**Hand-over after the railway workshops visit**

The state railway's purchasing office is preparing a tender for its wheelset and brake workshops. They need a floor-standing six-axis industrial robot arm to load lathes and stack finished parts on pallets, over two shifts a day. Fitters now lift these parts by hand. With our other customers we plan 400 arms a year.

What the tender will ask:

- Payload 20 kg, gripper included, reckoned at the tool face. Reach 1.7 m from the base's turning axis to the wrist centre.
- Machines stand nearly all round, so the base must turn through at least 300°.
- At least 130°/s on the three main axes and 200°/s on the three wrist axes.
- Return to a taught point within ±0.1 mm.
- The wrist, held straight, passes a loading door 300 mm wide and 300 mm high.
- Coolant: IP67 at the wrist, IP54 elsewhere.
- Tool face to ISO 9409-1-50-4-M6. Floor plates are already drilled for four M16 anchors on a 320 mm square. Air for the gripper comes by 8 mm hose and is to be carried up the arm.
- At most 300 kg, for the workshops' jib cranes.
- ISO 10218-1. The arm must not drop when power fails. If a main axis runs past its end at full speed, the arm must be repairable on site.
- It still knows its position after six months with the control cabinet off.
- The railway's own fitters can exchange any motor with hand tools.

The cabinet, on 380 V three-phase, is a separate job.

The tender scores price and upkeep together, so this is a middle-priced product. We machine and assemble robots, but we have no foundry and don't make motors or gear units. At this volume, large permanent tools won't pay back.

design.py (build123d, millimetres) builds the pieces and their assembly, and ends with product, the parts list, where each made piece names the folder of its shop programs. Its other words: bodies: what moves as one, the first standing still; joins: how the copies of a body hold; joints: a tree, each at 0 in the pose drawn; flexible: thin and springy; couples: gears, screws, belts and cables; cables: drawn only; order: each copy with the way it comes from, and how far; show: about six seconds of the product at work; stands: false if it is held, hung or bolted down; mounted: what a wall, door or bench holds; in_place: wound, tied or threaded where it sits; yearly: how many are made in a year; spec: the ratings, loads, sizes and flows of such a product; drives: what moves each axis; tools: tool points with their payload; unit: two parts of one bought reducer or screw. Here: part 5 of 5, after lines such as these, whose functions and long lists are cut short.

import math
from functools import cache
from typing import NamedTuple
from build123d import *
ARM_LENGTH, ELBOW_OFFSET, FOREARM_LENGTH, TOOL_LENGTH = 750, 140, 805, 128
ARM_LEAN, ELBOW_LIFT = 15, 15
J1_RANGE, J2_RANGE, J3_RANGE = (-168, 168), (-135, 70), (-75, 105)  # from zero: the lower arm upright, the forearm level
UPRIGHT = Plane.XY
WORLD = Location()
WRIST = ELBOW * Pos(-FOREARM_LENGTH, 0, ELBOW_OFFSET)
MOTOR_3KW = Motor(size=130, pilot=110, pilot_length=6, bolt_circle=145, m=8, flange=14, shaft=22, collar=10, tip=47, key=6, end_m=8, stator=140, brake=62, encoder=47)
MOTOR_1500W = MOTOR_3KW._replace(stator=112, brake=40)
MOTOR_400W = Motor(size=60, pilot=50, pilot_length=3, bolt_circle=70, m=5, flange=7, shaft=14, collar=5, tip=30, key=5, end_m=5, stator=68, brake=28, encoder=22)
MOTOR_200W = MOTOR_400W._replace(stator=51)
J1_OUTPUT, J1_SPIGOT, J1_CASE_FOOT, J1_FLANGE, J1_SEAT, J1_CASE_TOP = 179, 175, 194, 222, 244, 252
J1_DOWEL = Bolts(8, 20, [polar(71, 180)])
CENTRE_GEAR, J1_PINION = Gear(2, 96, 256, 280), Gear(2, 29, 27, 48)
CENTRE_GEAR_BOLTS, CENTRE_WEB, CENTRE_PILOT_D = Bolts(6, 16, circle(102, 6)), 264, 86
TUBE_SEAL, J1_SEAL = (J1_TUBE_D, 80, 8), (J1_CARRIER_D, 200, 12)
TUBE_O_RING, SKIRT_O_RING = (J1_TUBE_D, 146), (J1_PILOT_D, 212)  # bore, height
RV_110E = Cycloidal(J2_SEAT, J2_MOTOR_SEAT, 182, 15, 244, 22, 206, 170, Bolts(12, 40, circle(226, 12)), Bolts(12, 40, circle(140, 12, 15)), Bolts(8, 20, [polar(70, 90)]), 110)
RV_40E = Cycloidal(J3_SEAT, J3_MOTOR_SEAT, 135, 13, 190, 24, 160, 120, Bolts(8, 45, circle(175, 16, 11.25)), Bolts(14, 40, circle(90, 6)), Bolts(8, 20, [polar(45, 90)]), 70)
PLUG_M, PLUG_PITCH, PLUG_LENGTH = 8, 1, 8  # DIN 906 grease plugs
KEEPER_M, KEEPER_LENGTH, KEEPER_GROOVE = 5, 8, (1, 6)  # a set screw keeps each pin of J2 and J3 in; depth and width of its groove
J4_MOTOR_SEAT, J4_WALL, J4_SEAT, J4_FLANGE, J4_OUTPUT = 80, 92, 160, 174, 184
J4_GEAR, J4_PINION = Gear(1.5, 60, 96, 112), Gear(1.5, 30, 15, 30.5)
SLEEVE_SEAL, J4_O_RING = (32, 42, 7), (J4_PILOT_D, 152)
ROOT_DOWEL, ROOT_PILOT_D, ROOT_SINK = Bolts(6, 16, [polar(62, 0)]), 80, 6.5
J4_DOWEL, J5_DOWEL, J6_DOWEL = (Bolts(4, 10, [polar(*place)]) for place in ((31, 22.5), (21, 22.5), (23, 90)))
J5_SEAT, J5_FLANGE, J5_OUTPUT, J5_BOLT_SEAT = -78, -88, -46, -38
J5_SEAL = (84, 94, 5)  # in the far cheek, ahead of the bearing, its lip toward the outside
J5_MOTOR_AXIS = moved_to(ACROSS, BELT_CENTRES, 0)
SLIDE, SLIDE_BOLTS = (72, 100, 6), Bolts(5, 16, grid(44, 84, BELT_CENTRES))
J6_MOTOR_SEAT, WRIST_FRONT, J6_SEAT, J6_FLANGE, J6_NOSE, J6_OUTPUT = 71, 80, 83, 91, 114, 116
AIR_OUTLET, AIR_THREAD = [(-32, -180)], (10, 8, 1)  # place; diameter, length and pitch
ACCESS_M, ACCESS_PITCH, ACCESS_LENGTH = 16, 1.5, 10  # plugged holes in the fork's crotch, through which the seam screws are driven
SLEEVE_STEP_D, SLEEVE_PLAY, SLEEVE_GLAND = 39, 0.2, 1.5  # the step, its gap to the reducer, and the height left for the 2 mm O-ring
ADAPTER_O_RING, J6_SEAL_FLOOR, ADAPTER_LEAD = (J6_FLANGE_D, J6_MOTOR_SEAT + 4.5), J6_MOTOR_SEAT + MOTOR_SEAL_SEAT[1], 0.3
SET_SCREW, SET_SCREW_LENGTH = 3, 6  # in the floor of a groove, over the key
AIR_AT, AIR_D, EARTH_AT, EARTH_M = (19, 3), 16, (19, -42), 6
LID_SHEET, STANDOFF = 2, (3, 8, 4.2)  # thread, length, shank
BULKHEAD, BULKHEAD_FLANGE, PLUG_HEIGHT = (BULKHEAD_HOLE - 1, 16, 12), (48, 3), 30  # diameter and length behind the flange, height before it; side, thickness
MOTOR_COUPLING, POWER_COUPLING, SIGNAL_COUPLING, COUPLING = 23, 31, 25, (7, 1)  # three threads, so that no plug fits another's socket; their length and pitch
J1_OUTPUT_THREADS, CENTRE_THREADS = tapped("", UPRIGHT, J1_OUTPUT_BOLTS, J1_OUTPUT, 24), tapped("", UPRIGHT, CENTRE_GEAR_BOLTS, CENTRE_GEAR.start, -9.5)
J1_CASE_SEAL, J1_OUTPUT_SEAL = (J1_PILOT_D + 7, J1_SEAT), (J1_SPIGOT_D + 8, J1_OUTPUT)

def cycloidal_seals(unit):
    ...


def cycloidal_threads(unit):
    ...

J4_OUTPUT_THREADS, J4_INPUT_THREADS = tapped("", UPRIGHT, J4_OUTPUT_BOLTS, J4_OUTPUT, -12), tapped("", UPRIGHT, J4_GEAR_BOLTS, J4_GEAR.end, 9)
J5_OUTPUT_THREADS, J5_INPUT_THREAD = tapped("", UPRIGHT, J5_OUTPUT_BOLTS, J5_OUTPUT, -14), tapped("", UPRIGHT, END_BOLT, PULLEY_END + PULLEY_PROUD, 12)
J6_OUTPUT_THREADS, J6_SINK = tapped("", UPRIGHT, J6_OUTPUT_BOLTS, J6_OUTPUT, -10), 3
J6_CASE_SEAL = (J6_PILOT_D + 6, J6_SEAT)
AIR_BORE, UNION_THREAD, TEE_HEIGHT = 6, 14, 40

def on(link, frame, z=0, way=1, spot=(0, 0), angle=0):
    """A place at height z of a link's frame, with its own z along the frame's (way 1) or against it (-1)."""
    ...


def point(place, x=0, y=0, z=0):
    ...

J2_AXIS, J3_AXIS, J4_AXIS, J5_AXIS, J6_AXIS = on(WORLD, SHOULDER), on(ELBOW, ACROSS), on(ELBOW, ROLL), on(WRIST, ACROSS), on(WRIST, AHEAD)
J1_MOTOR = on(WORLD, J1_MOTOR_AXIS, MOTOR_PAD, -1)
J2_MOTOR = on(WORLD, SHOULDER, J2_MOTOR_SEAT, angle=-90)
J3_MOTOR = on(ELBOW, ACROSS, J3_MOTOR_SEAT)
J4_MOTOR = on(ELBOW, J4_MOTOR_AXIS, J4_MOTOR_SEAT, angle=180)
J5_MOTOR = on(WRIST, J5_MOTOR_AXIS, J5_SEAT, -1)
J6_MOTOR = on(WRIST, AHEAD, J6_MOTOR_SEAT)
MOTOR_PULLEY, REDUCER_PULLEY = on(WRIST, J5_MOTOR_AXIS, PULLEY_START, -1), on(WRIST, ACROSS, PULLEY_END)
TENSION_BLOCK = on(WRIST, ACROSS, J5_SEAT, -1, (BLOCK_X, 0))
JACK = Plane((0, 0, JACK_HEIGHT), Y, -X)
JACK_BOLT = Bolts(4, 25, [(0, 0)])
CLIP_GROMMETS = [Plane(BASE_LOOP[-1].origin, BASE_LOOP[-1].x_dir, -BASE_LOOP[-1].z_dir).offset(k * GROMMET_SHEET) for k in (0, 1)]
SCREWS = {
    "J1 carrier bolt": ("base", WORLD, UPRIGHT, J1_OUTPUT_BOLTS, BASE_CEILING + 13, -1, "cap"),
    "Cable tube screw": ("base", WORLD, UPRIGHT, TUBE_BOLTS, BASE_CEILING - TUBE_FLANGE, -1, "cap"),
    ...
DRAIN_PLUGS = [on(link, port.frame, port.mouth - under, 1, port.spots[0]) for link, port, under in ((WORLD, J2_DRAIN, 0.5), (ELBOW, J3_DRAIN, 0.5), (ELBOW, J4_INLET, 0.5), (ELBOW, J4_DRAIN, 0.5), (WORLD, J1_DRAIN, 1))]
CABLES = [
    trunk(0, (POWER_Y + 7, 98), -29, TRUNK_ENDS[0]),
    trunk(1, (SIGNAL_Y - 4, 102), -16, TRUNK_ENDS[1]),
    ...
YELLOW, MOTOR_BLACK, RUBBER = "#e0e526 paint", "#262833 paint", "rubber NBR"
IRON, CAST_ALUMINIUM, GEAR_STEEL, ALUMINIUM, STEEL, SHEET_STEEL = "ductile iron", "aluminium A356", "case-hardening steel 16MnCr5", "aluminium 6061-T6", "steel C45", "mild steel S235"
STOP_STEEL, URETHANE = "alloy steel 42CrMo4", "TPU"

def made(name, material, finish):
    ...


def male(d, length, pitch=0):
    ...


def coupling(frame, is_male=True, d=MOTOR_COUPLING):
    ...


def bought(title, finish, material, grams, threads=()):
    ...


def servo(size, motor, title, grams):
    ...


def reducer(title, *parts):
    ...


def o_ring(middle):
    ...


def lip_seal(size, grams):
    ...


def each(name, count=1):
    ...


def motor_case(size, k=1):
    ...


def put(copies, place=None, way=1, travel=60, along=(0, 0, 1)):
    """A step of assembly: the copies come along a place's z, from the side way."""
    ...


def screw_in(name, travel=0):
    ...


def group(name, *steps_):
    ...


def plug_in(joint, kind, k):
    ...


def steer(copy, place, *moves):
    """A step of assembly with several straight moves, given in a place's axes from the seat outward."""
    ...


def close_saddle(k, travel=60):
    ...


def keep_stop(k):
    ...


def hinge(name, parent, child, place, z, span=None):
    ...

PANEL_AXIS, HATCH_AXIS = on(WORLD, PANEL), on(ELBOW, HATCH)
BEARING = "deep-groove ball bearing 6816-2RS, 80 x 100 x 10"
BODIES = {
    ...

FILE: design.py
    "J6 rotor": ["200 W rotor-1", "J6 wave generator-1", "Small end washer-2"],
    "flange": ["Tool flange-1", "J6 reducer output-1", "Wrist dowel-3"],
}

product = {
    "name": "Six-axis industrial robot arm, 20 kg, 1.7 m",
    "yearly": 400,
    "pieces": {
        **made("Base", IRON, YELLOW), **made("Turret", IRON, YELLOW), **made("Lower arm", IRON, YELLOW), **made("Skirt", ALUMINIUM, YELLOW),
        **made("Elbow housing", CAST_ALUMINIUM, YELLOW), **made("Forearm tube", CAST_ALUMINIUM, YELLOW), **made("Wrist fork", CAST_ALUMINIUM, YELLOW),
        **made("Wrist cover", CAST_ALUMINIUM, YELLOW), **made("Wrist body", CAST_ALUMINIUM, YELLOW),
        **made("Centre gear", GEAR_STEEL, "steel"), **made("J1 pinion", GEAR_STEEL, "steel"), **made("J4 gear", GEAR_STEEL, "steel"), **made("J4 pinion", GEAR_STEEL, "steel"),
        **made("Cable tube", STEEL, "blackened steel"), **made("Roll plate", STEEL, "blackened steel"), **made("Support ring", STEEL, "blackened steel"), **made("Tool flange", STEEL, "nickel steel"),
        **made("Cable sleeve", STEEL, "blackened steel"), **made("J6 adapter", ALUMINIUM, YELLOW), **made("Motor pulley", ALUMINIUM, "aluminium"), **made("Reducer pulley", ALUMINIUM, "aluminium"),
        **made("Motor slide", SHEET_STEEL, "zinc steel"), **made("Tension block", SHEET_STEEL, "zinc steel"), **made("Cable bracket", SHEET_STEEL, "zinc steel"),
        **made("Connector plate", SHEET_STEEL, "zinc steel"), **made("Battery lid", SHEET_STEEL, "zinc steel"), **made("Elbow cover", "aluminium 5052-H32", YELLOW),
        **made("Large stop", STOP_STEEL, YELLOW), **made("Small stop", STOP_STEEL, YELLOW), **made("Saddle half", "aluminium 5052-H32", "aluminium"), **made("Battery board", "FR4", "green plastic"),
        **made("Panel gasket", RUBBER, "black rubber"), **made("Lid gasket", RUBBER, "black rubber"), **made("Elbow gasket", RUBBER, "black rubber"),
        **made("Cable entry", RUBBER, "black rubber"), **made("Harness grommet", RUBBER, "black rubber"),
        **made("Wrist gasket", RUBBER, "#e0e526 plastic"),  # black rubber whose edge is sprayed with the wrist
        **made("J1 stop", STOP_STEEL, YELLOW), **made("J1 buffer", URETHANE, "#e0e526 plastic"), **made("Arm buffer", URETHANE, "#e0e526 plastic"),
        **made("Floor plate", SHEET_STEEL, "zinc steel"), **made("Elbow bracket", SHEET_STEEL, "zinc steel"), **made("Cable guard", "acetal (POM)", "black plastic"),
        **made("Floor gasket", RUBBER, "black rubber"), **made("Saddle liner", RUBBER, "black rubber"), **made("Forearm grommet", RUBBER, "black rubber"), **made("Ring grommet", RUBBER, "black rubber"),
        **made("Coil drum", "acetal (POM)", "black plastic"), **made("Coil case", "acetal (POM)", "black plastic"), **made("Coil grip", RUBBER, "black rubber"),
        **servo("3 kW", MOTOR_3KW, "3 kW, 9.55 N m, 130 frame", (7400, 3100, 2200, 400)),
        **servo("1500 W", MOTOR_1500W, "1.5 kW, 4.77 N m, 130 frame", (4900, 2000, 1500, 400)),
        **servo("400 W", MOTOR_400W, "400 W, 1.27 N m, 60 frame", (850, 330, 400, 90)),
        **servo("200 W", MOTOR_200W, "200 W, 0.64 N m, 60 frame", (560, 230, 400, 90)),
        **reducer("hollow cycloidal reducer RV-100C, 36.75:1, 980 N m, with angular-contact main bearings",
                  ("J1 reducer case", "blackened steel", 7400), ("J1 reducer carrier", "blackened steel", 10800, J1_OUTPUT_THREADS), ("J1 reducer input", "steel", 1300, CENTRE_THREADS)),
        **reducer("cycloidal reducer RV-110E, 161:1, 1078 N m, with angular-contact main bearings",
                  ("J2 reducer case", "blackened steel", 7000), ("J2 reducer output", "steel", 10400, cycloidal_threads(RV_110E)), ("J2 reducer input", "steel", 700)),
        **reducer("cycloidal reducer RV-40E, 121:1, 412 N m, with angular-contact main bearings",
                  ("J3 reducer case", "blackened steel", 4300), ("J3 reducer output", "steel", 5000, cycloidal_threads(RV_40E)), ("J3 reducer input", "steel", 550)),
        **reducer("hollow top-hat strain wave reducer, size 32, 50:1, sealed, with crossed-roller bearing for 580 N m",
                  ("J4 reducer case", "blackened steel", 1700), ("J4 reducer output", "steel", 1000, J4_OUTPUT_THREADS), ("J4 wave generator", "steel", 550, J4_INPUT_THREADS)),
        **reducer("strain wave reducer with input shaft, size 25, 80:1, sealed, with crossed-roller bearing",
                  ("J5 reducer case", "steel", 1000), ("J5 reducer output", "steel", 450, J5_OUTPUT_THREADS), ("J5 wave generator", "steel", 250, J5_INPUT_THREAD)),
        **reducer("strain wave reducer, size 20, 80:1, sealed, with crossed-roller bearing",
                  ("J6 reducer case", YELLOW, 560), ("J6 reducer output", "blackened steel", 290, J6_OUTPUT_THREADS), ("J6 wave generator", "steel", 130)),
        **{f"{where} bearing {ring}": bought(BEARING, "steel", "steel", grams) for where in ("Centre", "Support") for ring, grams in (("outer", 95), ("inner", 55))},
        "J1 lip seal": lip_seal(J1_SEAL, 90), "Tube lip seal": lip_seal(TUBE_SEAL, 18), "Sleeve lip seal": lip_seal(SLEEVE_SEAL, 7),
        "J5 lip seal": bought("narrow radial shaft seal {}x{}x{}".format(*J5_SEAL), "black rubber", RUBBER, 11),
        "J1 case O-ring": o_ring(J1_CASE_SEAL[0]), "J1 carrier O-ring": o_ring(J1_OUTPUT_SEAL[0]), "Motor O-ring": o_ring(MOTOR_3KW.pilot + 2), "Small motor O-ring": o_ring(MOTOR_400W.pilot + 2), "J6 case O-ring": o_ring(J6_CASE_SEAL[0]),
        "Sleeve O-ring": o_ring(SLEEVE_STEP_D + 2),
        **{f"{name} O-ring": o_ring(bore - 2) for name, (bore, _) in (("Tube", TUBE_O_RING), ("Skirt", SKIRT_O_RING), ("J4 case", J4_O_RING), ("Adapter", ADAPTER_O_RING))},
        **{f"{joint} {face} O-ring": o_ring(round(seal[0])) for joint, unit in (("J2", RV_110E), ("J3", RV_40E)) for face, seal in zip(("case", "output"), cycloidal_seals(unit))},
        "Belt": bought("toothed belt HTD 450-5M-9", "black rubber", "rubber", 14),
        "Circlip": {**bought("circlip DIN 471 80x2.5", "blackened steel", "spring steel", 27), "flexible": True},
        "Grease plug": bought("taper screw plug DIN 906 M8x1", YELLOW, "steel", 3, male(PLUG_M, PLUG_LENGTH, PLUG_PITCH)),
        "Access plug": bought("taper screw plug DIN 906 M16x1.5", YELLOW, "steel", 12, male(ACCESS_M, ACCESS_LENGTH, ACCESS_PITCH)),
        "Base clip": bought("rubber-lined pipe clip DIN 3016, 50 x 15", "black rubber", "steel", 29), "Wrist clip": bought("rubber-lined pipe clip DIN 3016, 15 x 15", "black rubber", "steel", 12),
        "Power coupling": bought("in-line plug and socket, 6 poles 500 V 6 A, keyed and locked", MOTOR_BLACK, "PA6", 16), "Encoder coupling": bought("in-line plug and socket, 9 poles, shielded, keyed and locked", "nickel steel", "brass", 24),
        "Blanking plug": bought("blanking plug for a 36 mm hole", "#e8f1ff plastic", "TPE", 6),
        "Earth lug": bought("angled ring terminal M6 for 4 mm2, tinned", "zinc steel", "copper", 2),
        "Power connector": bought("heavy-duty modular bulkhead connector 16B, 500 V: 6 poles 40 A, 32 poles 16 A and earth, keyed", "grey paint", "aluminium", 260),
        "Signal connector": bought("heavy-duty modular bulkhead connector 16B, 68 poles 10 A, keyed", "grey paint", "aluminium", 260),
        "Bulkhead socket": bought("circular flange socket M31, 28 poles, 500 V 13 A, keyed", "nickel steel", "aluminium", 70, coupling(Plane.XY.offset(BULKHEAD[2]), True, POWER_COUPLING)),
        "Signal socket": bought("circular flange socket M25, 37 poles, 60 V 3 A, shielded, keyed", "nickel steel", "aluminium", 50, coupling(Plane.XY.offset(BULKHEAD[2]), True, SIGNAL_COUPLING)),
        "Trunk plug": bought("circular cable plug M31, 28 poles, 500 V 13 A, keyed, with coupling nut", "nickel steel", "aluminium", 80, coupling(UPRIGHT, False, POWER_COUPLING)),
        "Signal plug": bought("circular cable plug M25, 37 poles, 60 V 3 A, shielded, keyed, with coupling nut", "nickel steel", "aluminium", 55, coupling(UPRIGHT, False, SIGNAL_COUPLING)),
        "Round power plug": bought("servo power plug M23, angled, 500 V 25 A, keyed, with coupling nut", MOTOR_BLACK, "aluminium", 70, coupling(UPRIGHT, False)),
        "Round encoder plug": bought("servo encoder plug M23, angled, keyed, with coupling nut", MOTOR_BLACK, "aluminium", 40, coupling(UPRIGHT, False)),
        "Flat power plug": bought("servo power plug, flat, 500 V 6 A, keyed", MOTOR_BLACK, "PA6", 8),
        "Flat encoder plug": bought("servo encoder plug, flat, keyed", MOTOR_BLACK, "PA6", 6),
        "Air inlet": bought("push-in bulkhead union for 8 mm hose, M16x1", "nickel steel", "brass", 30, male(AIR_D, UNION_THREAD, 1)),
        "Air inlet nut": bought("lock nut M16x1", "nickel steel", "brass", 4, [{"male": False, "d": AIR_D, "pitch": 1, "from": [0, 0, 0], "to": [0, 0, 4]}]),
        "Air outlet": bought("self-sealing push-in run tee for 8 mm hose, M10x1 stud", "nickel steel", "brass", 30, male(*AIR_THREAD)),
        "Battery": bought("lithium encoder battery ER14505, 3.6 V 2.4 Ah, in a holder, with protection and plug", "black plastic", "ABS", 32),
        "Large end washer": bought("washer DIN 440 M8", "zinc steel", "steel", 13), "Small end washer": bought("washer DIN 440 M5", "zinc steel", "steel", 4),
        "Large dowel": {"bought": f"ISO2338 {J1_DOWEL.m}x{J1_DOWEL.length}"}, "Small dowel": {"bought": f"ISO2338 {ROOT_DOWEL.m}x{ROOT_DOWEL.length}"}, "Wrist dowel": {"bought": f"ISO2338 {J4_DOWEL.m}x{J4_DOWEL.length}"},
        "Standoff": {"bought": f"STANDOFF M{STANDOFF[0]}x{STANDOFF[1]}"}, "Earth nut": {"bought": f"ISO4032 M{EARTH_M}"}, "Jacking nut": {"bought": f"ISO4032 M{JACK_BOLT.m}"},
        "Pulley set screw": {"bought": f"ISO4026 M{SET_SCREW}x{SET_SCREW_LENGTH}"}, "Stop set screw": {"bought": f"ISO4026 M{KEEPER_M}x{KEEPER_LENGTH}"}, "Slide washer": {"bought": f"ISO7089 M{SLIDE_BOLTS.m}"},
        **{name: {"bought": f"{dict(cap='ISO4762', button='ISO7380', hexagon='ISO4017')[head]} M{bolts.m}x{bolts.length}", "finish": "blackened steel"} for name, (_, _, _, bolts, _, _, head) in SCREWS.items()},
    },
    "bodies": {body: copies + [c for name, row in SCREWS.items() if row[0] == body for c in each(name)] for body, copies in BODIES.items()},
    "joins": [
        ["J1 lip seal-1", "Skirt-1", "press"], ["Tube lip seal-1", "Turret-1", "press"], ["Sleeve lip seal-1", "Elbow housing-1", "press"], ["Blanking plug-1", "Turret-1", "press"], ["Cable entry-1", "Elbow housing-1", "press"],
        ["Centre bearing inner-1", "J1 reducer input-1", "press"], ["Support bearing inner-1", "Support ring-1", "press"], ["J5 lip seal-1", "Wrist fork-1", "press"],
        ["Centre bearing outer-1", "Turret-1", "glue"], ["Support bearing outer-1", "Wrist fork-1", "glue"],  # retaining compound that lets go under a puller
        ["Circlip-1", "Support ring-1", "snap"], ["Harness grommet-1", "Cable guard-1", "press"], ["Forearm grommet-1", "Elbow housing-1", "press"], ["Forearm grommet-2", "Wrist fork-1", "press"], ["Ring grommet-1", "Support ring-1", "press"],
        ["J1 buffer-1", "J1 stop-1", "press"], *[[buffer, pin, "press"] for buffer, pin in zip(each("Arm buffer", 4), each("Large stop", 2) + each("Small stop", 2))],
        *[[f"Saddle liner-{k}", f"Saddle half-{2 * k}", "clamp"] for k in (1, 2, 3, 4)], *[[f"Harness grommet-{k}", "Base clip-1", "clamp"] for k in (2, 3)], ["Power coupling-1", "Wrist clip-1", "clamp"], ["Encoder coupling-1", "Wrist clip-2", "clamp"],
        *[[post, "Battery lid-1", "press"] for post in each("Standoff", 6)],
        *[[f"Flat {kind} plug-{k + 1}", f"{size} {part}-{n}", "snap"] for k, (size, n) in enumerate((("400 W", 1), ("400 W", 2), ("200 W", 1))) for kind, part in (("power", "stator"), ("encoder", "encoder"))],
    ],
    "joints": [
        hinge("J1", "base", "turret", WORLD, J1_FLANGE, list(J1_RANGE)),
        hinge("J2", "turret", "lower arm", J2_AXIS, 110, [end - ARM_LEAN for end in J2_RANGE]),
        hinge("J3", "lower arm", "elbow", J3_AXIS, 110, [end - ELBOW_LIFT for end in J3_RANGE]),
        hinge("J4", "elbow", "forearm", J4_AXIS, J4_FLANGE, [-150, 150]),
        hinge("J5", "forearm", "wrist", J5_AXIS, 0, [-135, 135]),
        hinge("J6", "wrist", "flange", J6_AXIS, J6_NOSE - 8, [-360, 360]),
        hinge("J1 centre gear", "turret", "J1 centre gear", WORLD, CENTRE_WEB),
        hinge("J1 rotor", "turret", "J1 rotor", J1_MOTOR, 0),
        hinge("J2 rotor", "turret", "J2 rotor", J2_MOTOR, 0),
        hinge("J3 rotor", "elbow", "J3 rotor", J3_MOTOR, 0),
        hinge("J4 wave generator", "elbow", "J4 wave generator", J4_AXIS, 145),
        hinge("J4 rotor", "elbow", "J4 rotor", J4_MOTOR, 0),
        hinge("J5 wave generator", "forearm", "J5 wave generator", J5_AXIS, J5_FLANGE),
        hinge("J5 rotor", "forearm", "J5 rotor", on(WRIST, J5_MOTOR_AXIS), J5_SEAT),
        hinge("J6 rotor", "wrist", "J6 rotor", J6_MOTOR, 0),
    ],
    "couples": [
        {"follows": "J1 centre gear", "drive": "J1", "ratio": -36.75, "between": ["J1 reducer input-1", "J1 reducer carrier-1"], "unit": True},
        {"follows": "J1 rotor", "drive": "J1 centre gear", "ratio": CENTRE_GEAR.teeth / J1_PINION.teeth, "between": ["J1 pinion-1", "Centre gear-1"]},
        {"follows": "J2 rotor", "drive": "J2", "ratio": 161, "between": ["J2 reducer input-1", "J2 reducer output-1"], "unit": True},
        {"follows": "J3 rotor", "drive": "J3", "ratio": -121, "between": ["J3 reducer input-1", "J3 reducer output-1"], "unit": True},
        {"follows": "J4 wave generator", "drive": "J4", "ratio": -50, "between": ["J4 wave generator-1", "J4 reducer output-1"], "unit": True},
        {"follows": "J4 rotor", "drive": "J4 wave generator", "ratio": -J4_GEAR.teeth / J4_PINION.teeth, "between": ["J4 pinion-1", "J4 gear-1"]},
        {"follows": "J5 wave generator", "drive": "J5", "ratio": -80, "between": ["J5 wave generator-1", "J5 reducer output-1"], "unit": True},
        {"follows": "J5 rotor", "drive": "J5 wave generator", "between": ["Motor pulley-1", "Reducer pulley-1"], "belt": "Belt-1"},
        {"follows": "J6 rotor", "drive": "J6", "ratio": -80, "between": ["J6 wave generator-1", "J6 reducer output-1"], "unit": True},
    ],
    # Rated and peak: the motor's torque by the ratio at 70 to 80% efficiency, or the reducer's limit where that is lower.
    # The peaks are for stalls and emergency stops, in which the main bearings see 3150 N m at J1 (4900 allowed for a moment) and 820 at J4 (a quarter of its static rating).
    # In work those bearings set the limit. The controller ramps each axis at no more than its acceleration, in degrees a second squared, and slows moves of several axes
    # until its model of arm and load stays under each tilting moment, in N m. With 20 kg, J1, J2 or J3 alone then tilts J1 by 1810, 2340 or 2070 and J4 by 430, 520 or 550.
    "drives": [
        {"joint": "J1", "by": ["3 kW stator-1", "3 kW rotor-1"], "rated": 900, "peak": 2400, "speed": 148, "acceleration": 370, "tilting_moment": 2450, "brake": True},
        {"joint": "J2", "by": ["3 kW stator-2", "3 kW rotor-2"], "rated": 1070, "peak": 2690, "speed": 148, "acceleration": 370, "brake": True},
        {"joint": "J3", "by": ["1500 W stator-1", "1500 W rotor-1"], "rated": 410, "peak": 1020, "speed": 148, "acceleration": 740, "brake": True},
        {"joint": "J4", "by": ["400 W stator-1", "400 W rotor-1"], "rated": 85, "peak": 260, "speed": 222, "tilting_moment": 580, "brake": True},
        {"joint": "J5", "by": ["400 W stator-2", "400 W rotor-2"], "rated": 80, "peak": 178, "speed": 222, "brake": True},
        {"joint": "J6", "by": ["200 W stator-1", "200 W rotor-1"], "rated": 35, "peak": 96, "speed": 222, "brake": True},
    ],
    "tools": [{"on": "Tool flange-1", "at": point(J6_AXIS, 0, 0, TOOL_LENGTH), "payload_kg": 20}],
    "cables": CABLES,
    "order": [
        put("Base-1"),
        group("turret",
              put("Turret-1"), put("Tube lip seal-1", WORLD, -1, 90),
              group("J1 reducer", put(["J1 reducer case-1", "J1 reducer carrier-1"]), put("Large dowel-1", WORLD, -1), put("J1 case O-ring-1", WORLD), put("J1 carrier O-ring-1", WORLD, -1), put("Skirt O-ring-1", WORLD, -1),
                    # The reducer's input is supplied loose: it stands on the press's anvil to take its bearing, and then drops into mesh.
                    group("J1 input", put("J1 reducer input-1"), put("Centre gear-1", WORLD), screw_in("Centre gear screw"), put(["Centre bearing outer-1", "Centre bearing inner-1"], WORLD)), put("@J1 input", WORLD)),
              put("@J1 reducer", WORLD, -1, 90),
              group("skirt", put("Skirt-1"), put("J1 lip seal-1", WORLD, -1)), put("@skirt", WORLD, -1, 80), screw_in("J1 case bolt", 90),
              put("J1 stop-1", WORLD, -1, 110), screw_in("J1 stop screw", 130), put("J1 buffer-1", WORLD, -1), put(each("Grease plug", 2), WORLD, 1, 330), put("Grease plug-5", DRAIN_PLUGS[0]), put("Blanking plug-1", J2_AXIS, -1, 200)),
        put("@turret", WORLD, 1, 80), screw_in("J1 carrier bolt", 220), group("tube", put("Cable tube-1"), put("Tube O-ring-1", WORLD, 1, 170)), put("@tube", WORLD, -1, 310), screw_in("Cable tube screw", 160),
        put("Earth lug-3", WORLD, -1, 160), screw_in("Base earth screw", 160), put("Grease plug-9", DRAIN_PLUGS[4], 1, 90),
        put("Cable guard-1", WORLD, 1, 500), screw_in("Guard screw", 330), put("Harness grommet-1", WORLD, 1, 380),
        group("base clip", put("Base clip-1"), put("Harness grommet-2", CLIP_GROMMETS[0].location, -1), put("Harness grommet-3", CLIP_GROMMETS[0].location)), put("@base clip", WORLD, -1, 160), screw_in("Base clip screw", 160),
        group("J1 motor", put([*motor_case("3 kW"), "3 kW rotor-1"]), put("Motor O-ring-1", J1_MOTOR), put("J1 pinion-1", J1_MOTOR), put("Large end washer-1", J1_MOTOR), screw_in("J1 pinion screw")),
        put("@J1 motor", WORLD, 1, 360), screw_in("J1 motor screw", 310), plug_in("J1", "Round", 1),
        steer("Cable bracket-1", WORLD, (0, 0, 15), (0, 110, 0)), screw_in("Bracket screw", 320), put("Earth lug-4", WORLD), screw_in("Turret earth screw"), *close_saddle(1), screw_in("Turret saddle screw"),
        group("J2 reducer", put(["J2 reducer case-1", "J2 reducer output-1", "J2 reducer input-1"]), put("J2 case O-ring-1", J2_AXIS, -1, 90), put("J2 output O-ring-1", J2_AXIS), put("Large dowel-2", J2_AXIS)),
        put("@J2 reducer", J2_AXIS, 1, 240), screw_in("J2 case bolt", 180), put(each("Large stop", 2), J2_AXIS, 1, 180), keep_stop(1), keep_stop(2), put(each("Arm buffer", 2), J2_AXIS, 1, 120),
        group("J2 motor", put([*motor_case("3 kW", 2), "3 kW rotor-2"]), put("Motor O-ring-2", J2_MOTOR)),
        put("@J2 motor", J2_AXIS, -1, 240), screw_in("J2 motor screw", 280), screw_in("J2 input screw", 220), plug_in("J2", "Round", 2),
        put("Lower arm-1", J2_AXIS, 1, 120), screw_in("J2 output bolt", 120), put("Grease plug-3", J2_AXIS, 1, 90),
        group("upper arm",
              put("Elbow housing-1"), put("Sleeve lip seal-1", J4_AXIS, 1, 120), put("Air outlet-1", J3_AXIS),
              put(["Bulkhead socket-1", "Signal socket-1"], J3_AXIS, 1, 100), screw_in("Socket screw", 80), put("Cable entry-1", HATCH_AXIS),  # the looms come with their sockets, and their grommet follows
              group("J3 reducer", put(["J3 reducer case-1", "J3 reducer output-1", "J3 reducer input-1"]), put("J3 case O-ring-1", J3_AXIS, -1), put("J3 output O-ring-1", J3_AXIS), put("Large dowel-3", J3_AXIS)),
              put("@J3 reducer", J3_AXIS, 1, 70), screw_in("J3 case bolt", 100),
              group("J3 motor", put([*motor_case("1500 W"), "1500 W rotor-1"]), put("Motor O-ring-3", J3_MOTOR)),
              put("@J3 motor", J3_AXIS, -1, 190), screw_in("J3 motor screw", 230), screw_in("J3 input screw", 110),
              group("J4 reducer", put(["J4 reducer case-1", "J4 reducer output-1", "J4 wave generator-1"]), put("J4 case O-ring-1", J4_AXIS, -1), put("J4 gear-1", J4_AXIS, -1), screw_in("J4 gear screw")),
              put("@J4 reducer", J4_AXIS, 1, 110), screw_in("J4 case bolt"),
              group("J4 motor", put([*motor_case("400 W"), "400 W rotor-1"]), put("Small motor O-ring-1", J4_MOTOR), put("J4 pinion-1", J4_MOTOR), put("Small end washer-1", J4_MOTOR), screw_in("J4 pinion screw")),
              put("@J4 motor", J4_AXIS, -1, 230), screw_in("J4 motor screw", 200),
              put(each("Small stop", 2), J3_AXIS, 1, 140), keep_stop(3), keep_stop(4), put(["Arm buffer-3", "Arm buffer-4"], J3_AXIS),
              put("Elbow bracket-1", J3_AXIS, 1, 80), screw_in("Elbow bracket screw", 160), *[put(f"Grease plug-{5 + k}", DRAIN_PLUGS[k], 1, 160) for k in (1, 2, 3)], plug_in("J3", "Round", 3), plug_in("J4", "Flat", 1),
              group("sleeve", put("Cable sleeve-1"), put("Sleeve O-ring-1", J4_AXIS, -1, 130)), put("@sleeve", J4_AXIS, 1, 130), put("Wrist dowel-1", J4_AXIS),
              group("forearm tube", put("Forearm tube-1"), put("Small dowel-1", J4_AXIS, -1), put("Roll plate-1", J4_AXIS, -1), screw_in("Root screw"), put("Small dowel-2", J4_AXIS)),
              put("@forearm tube", J4_AXIS), screw_in("J4 output screw", 380), put("Wrist fork-1", J4_AXIS), screw_in("Seam screw", 370), put(each("Access plug", 4), J4_AXIS, 1, 200),
              steer("Forearm grommet-1", J4_AXIS, (0, 0, -40), (0, -20, 0), (0, 0, -130)), steer("Forearm grommet-2", J6_AXIS, (0, 0, 70), (150, 0, 0)),
              put("J5 lip seal-1", J5_AXIS), put("Wrist body-1", J6_AXIS, 1, 150),
              group("J5 reducer", put(["J5 reducer case-1", "J5 reducer output-1", "J5 wave generator-1"]), put("Wrist dowel-2", J5_AXIS)), put("@J5 reducer", J5_AXIS, -1, 70), screw_in("J5 case bolt"), screw_in("J5 output bolt", 170),
              group("support", put("Support ring-1"), put(["Support bearing outer-1", "Support bearing inner-1"], J5_AXIS), put("Circlip-1", J5_AXIS)), put("@support", J5_AXIS), screw_in("Ring screw", 70),
              group("J6 unit", put("J6 adapter-1"), put("Adapter O-ring-1", J6_AXIS, -1), put("Small motor O-ring-2", J6_AXIS, -1), put([*motor_case("200 W"), "200 W rotor-1"], J6_AXIS, -1), screw_in("J6 motor screw", 130), plug_in("J6", "Flat", 3)),
              put("@J6 unit", J6_AXIS, 1, 130), put("J6 case O-ring-1", J6_AXIS), put(["J6 reducer case-1", "J6 reducer output-1", "J6 wave generator-1"], J6_AXIS), screw_in("J6 case bolt"), put("Small end washer-2", J6_AXIS), screw_in("J6 input screw"),
              put("Wrist dowel-3", J6_AXIS), put("Tool flange-1", J6_AXIS), screw_in("Flange screw"), put("Ring grommet-1", J5_AXIS),
              put("Coil drum-1", J5_AXIS), screw_in("Coil drum screw"), group("coil case", put("Coil case-1"), put("Coil grip-1", J5_AXIS, -1)), put("@coil case", J5_AXIS), screw_in("Coil case screw"),
              *[group(kind, put(f"Wrist clip-{k + 1}"), put(f"{kind}-1", J6_AXIS)) for k, kind in enumerate(("Power coupling", "Encoder coupling"))], put("@Power coupling", J5_AXIS), put("@Encoder coupling", J5_AXIS), screw_in("Wrist clip screw"),
              group("tensioner", put("Tension block-1"), group("jack", put("Jacking bolt-1"), put("Jacking nut-1", on(TENSION_BLOCK, JACK), -1)), put("@jack", on(TENSION_BLOCK, JACK))),
              put("@tensioner", J5_AXIS, -1), screw_in("Block screw"),
              group("J5 motor", put([*motor_case("400 W", 2), "400 W rotor-2"]), put("Motor slide-1", J5_MOTOR), screw_in("J5 motor screw", 150), put("Motor pulley-1", J5_MOTOR), put("Small end washer-3", J5_MOTOR), screw_in("Motor pulley screw"),
                    put("Pulley set screw-1", MOTOR_PULLEY, 1, 60, (1, 0, 0)), plug_in("J5", "Flat", 2)),
              put("@J5 motor", J5_AXIS, -1, 170), put(each("Slide washer", 4), J5_AXIS, -1), screw_in("Slide screw"),
              put("Reducer pulley-1", J5_AXIS, -1), put("Small end washer-4", J5_AXIS, -1), screw_in("Reducer pulley screw"), put("Pulley set screw-2", REDUCER_PULLEY, 1, 30, (1, 0, 0)),
              {"put": ["Belt-1"], "in_place": "wound"},  # an endless belt, laid over both pulleys with the slide run in, then tightened by the jacking bolt
              put("Wrist gasket-1", J5_AXIS, -1), put("Wrist cover-1", J5_AXIS, -1), screw_in("Near cover screw"), put("Wrist gasket-2", J5_AXIS), put("Wrist cover-2", J5_AXIS), screw_in("Far cover screw"),
              put("Elbow gasket-1", HATCH_AXIS), put("Elbow cover-1", HATCH_AXIS), screw_in("Elbow cover screw", 70)),
        put("@upper arm", J3_AXIS, -1, 500), screw_in("J3 output bolt", 120), put("Grease plug-4", J3_AXIS, 1, 90), put("Earth lug-5", J2_AXIS), screw_in("Arm earth screw"),
        put(["Trunk plug-1", "Signal plug-1"], J3_AXIS, 1, 170), *close_saddle(2), *close_saddle(3), screw_in("Arm saddle screw"), *close_saddle(4, 150), screw_in("Elbow saddle screw", 160),
        group("panel",
              put("Connector plate-1"), put(["Power connector-1", "Signal connector-1", "Air inlet-1"], PANEL_AXIS), screw_in("Connector screw"), put("Air inlet nut-1", PANEL_AXIS, -1), screw_in("Earth bolt"),
              put("Earth lug-1", PANEL_AXIS, -1), put("Earth lug-2", PANEL_AXIS, -1), put("Earth nut-1", PANEL_AXIS, -1)),
        put("Panel gasket-1", PANEL_AXIS), put("@panel", PANEL_AXIS, 1, 80), screw_in("Panel screw", 70),
        group("battery lid", put("Battery lid-1"), put(each("Standoff", 6), PANEL_AXIS), put(["Battery board-1", "Battery-1"], PANEL_AXIS, -1), screw_in("Board screw"), screw_in("Battery screw")),
        put("Lid gasket-1", PANEL_AXIS), put("@battery lid", PANEL_AXIS, 1, 80), screw_in("Lid screw", 60),
        put("Floor gasket-1", WORLD, -1), put("Floor plate-1", WORLD, -1), screw_in("Floor screw"),
    ],
    "show": [
        {"move": {"J1": 60, "J2": -55, "J3": -25, "J5": -50}, "seconds": 1.3},
        {"move": {"J2": -70, "J3": -18, "J5": -32, "J6": 90}, "seconds": 0.7},
        {"move": {"J2": -25, "J3": -20, "J5": -60}, "seconds": 0.7},
        {"move": {"J1": -115, "J4": 90, "J5": 45, "J6": -180}, "seconds": 1.5},
        {"move": {"J2": -60, "J3": -35, "J4": 0, "J5": -25}, "seconds": 0.8},
        {"move": {"J1": 0, "J2": 0, "J3": 0, "J4": 0, "J5": 0, "J6": 0}, "seconds": 1.3},
    ],
    "stands": False,
    "mounted": ["Base-1"],
    "spec": {"grams": 220000, "mates": [["Tool flange-1", "PCD 50"], ["Base-1", "holes 320"]], "loads": [{"on": "Tool flange-1", "newtons": 200, "way": [0, 0, -1], "at": point(J6_AXIS, 0, 0, TOOL_LENGTH)}]},
}
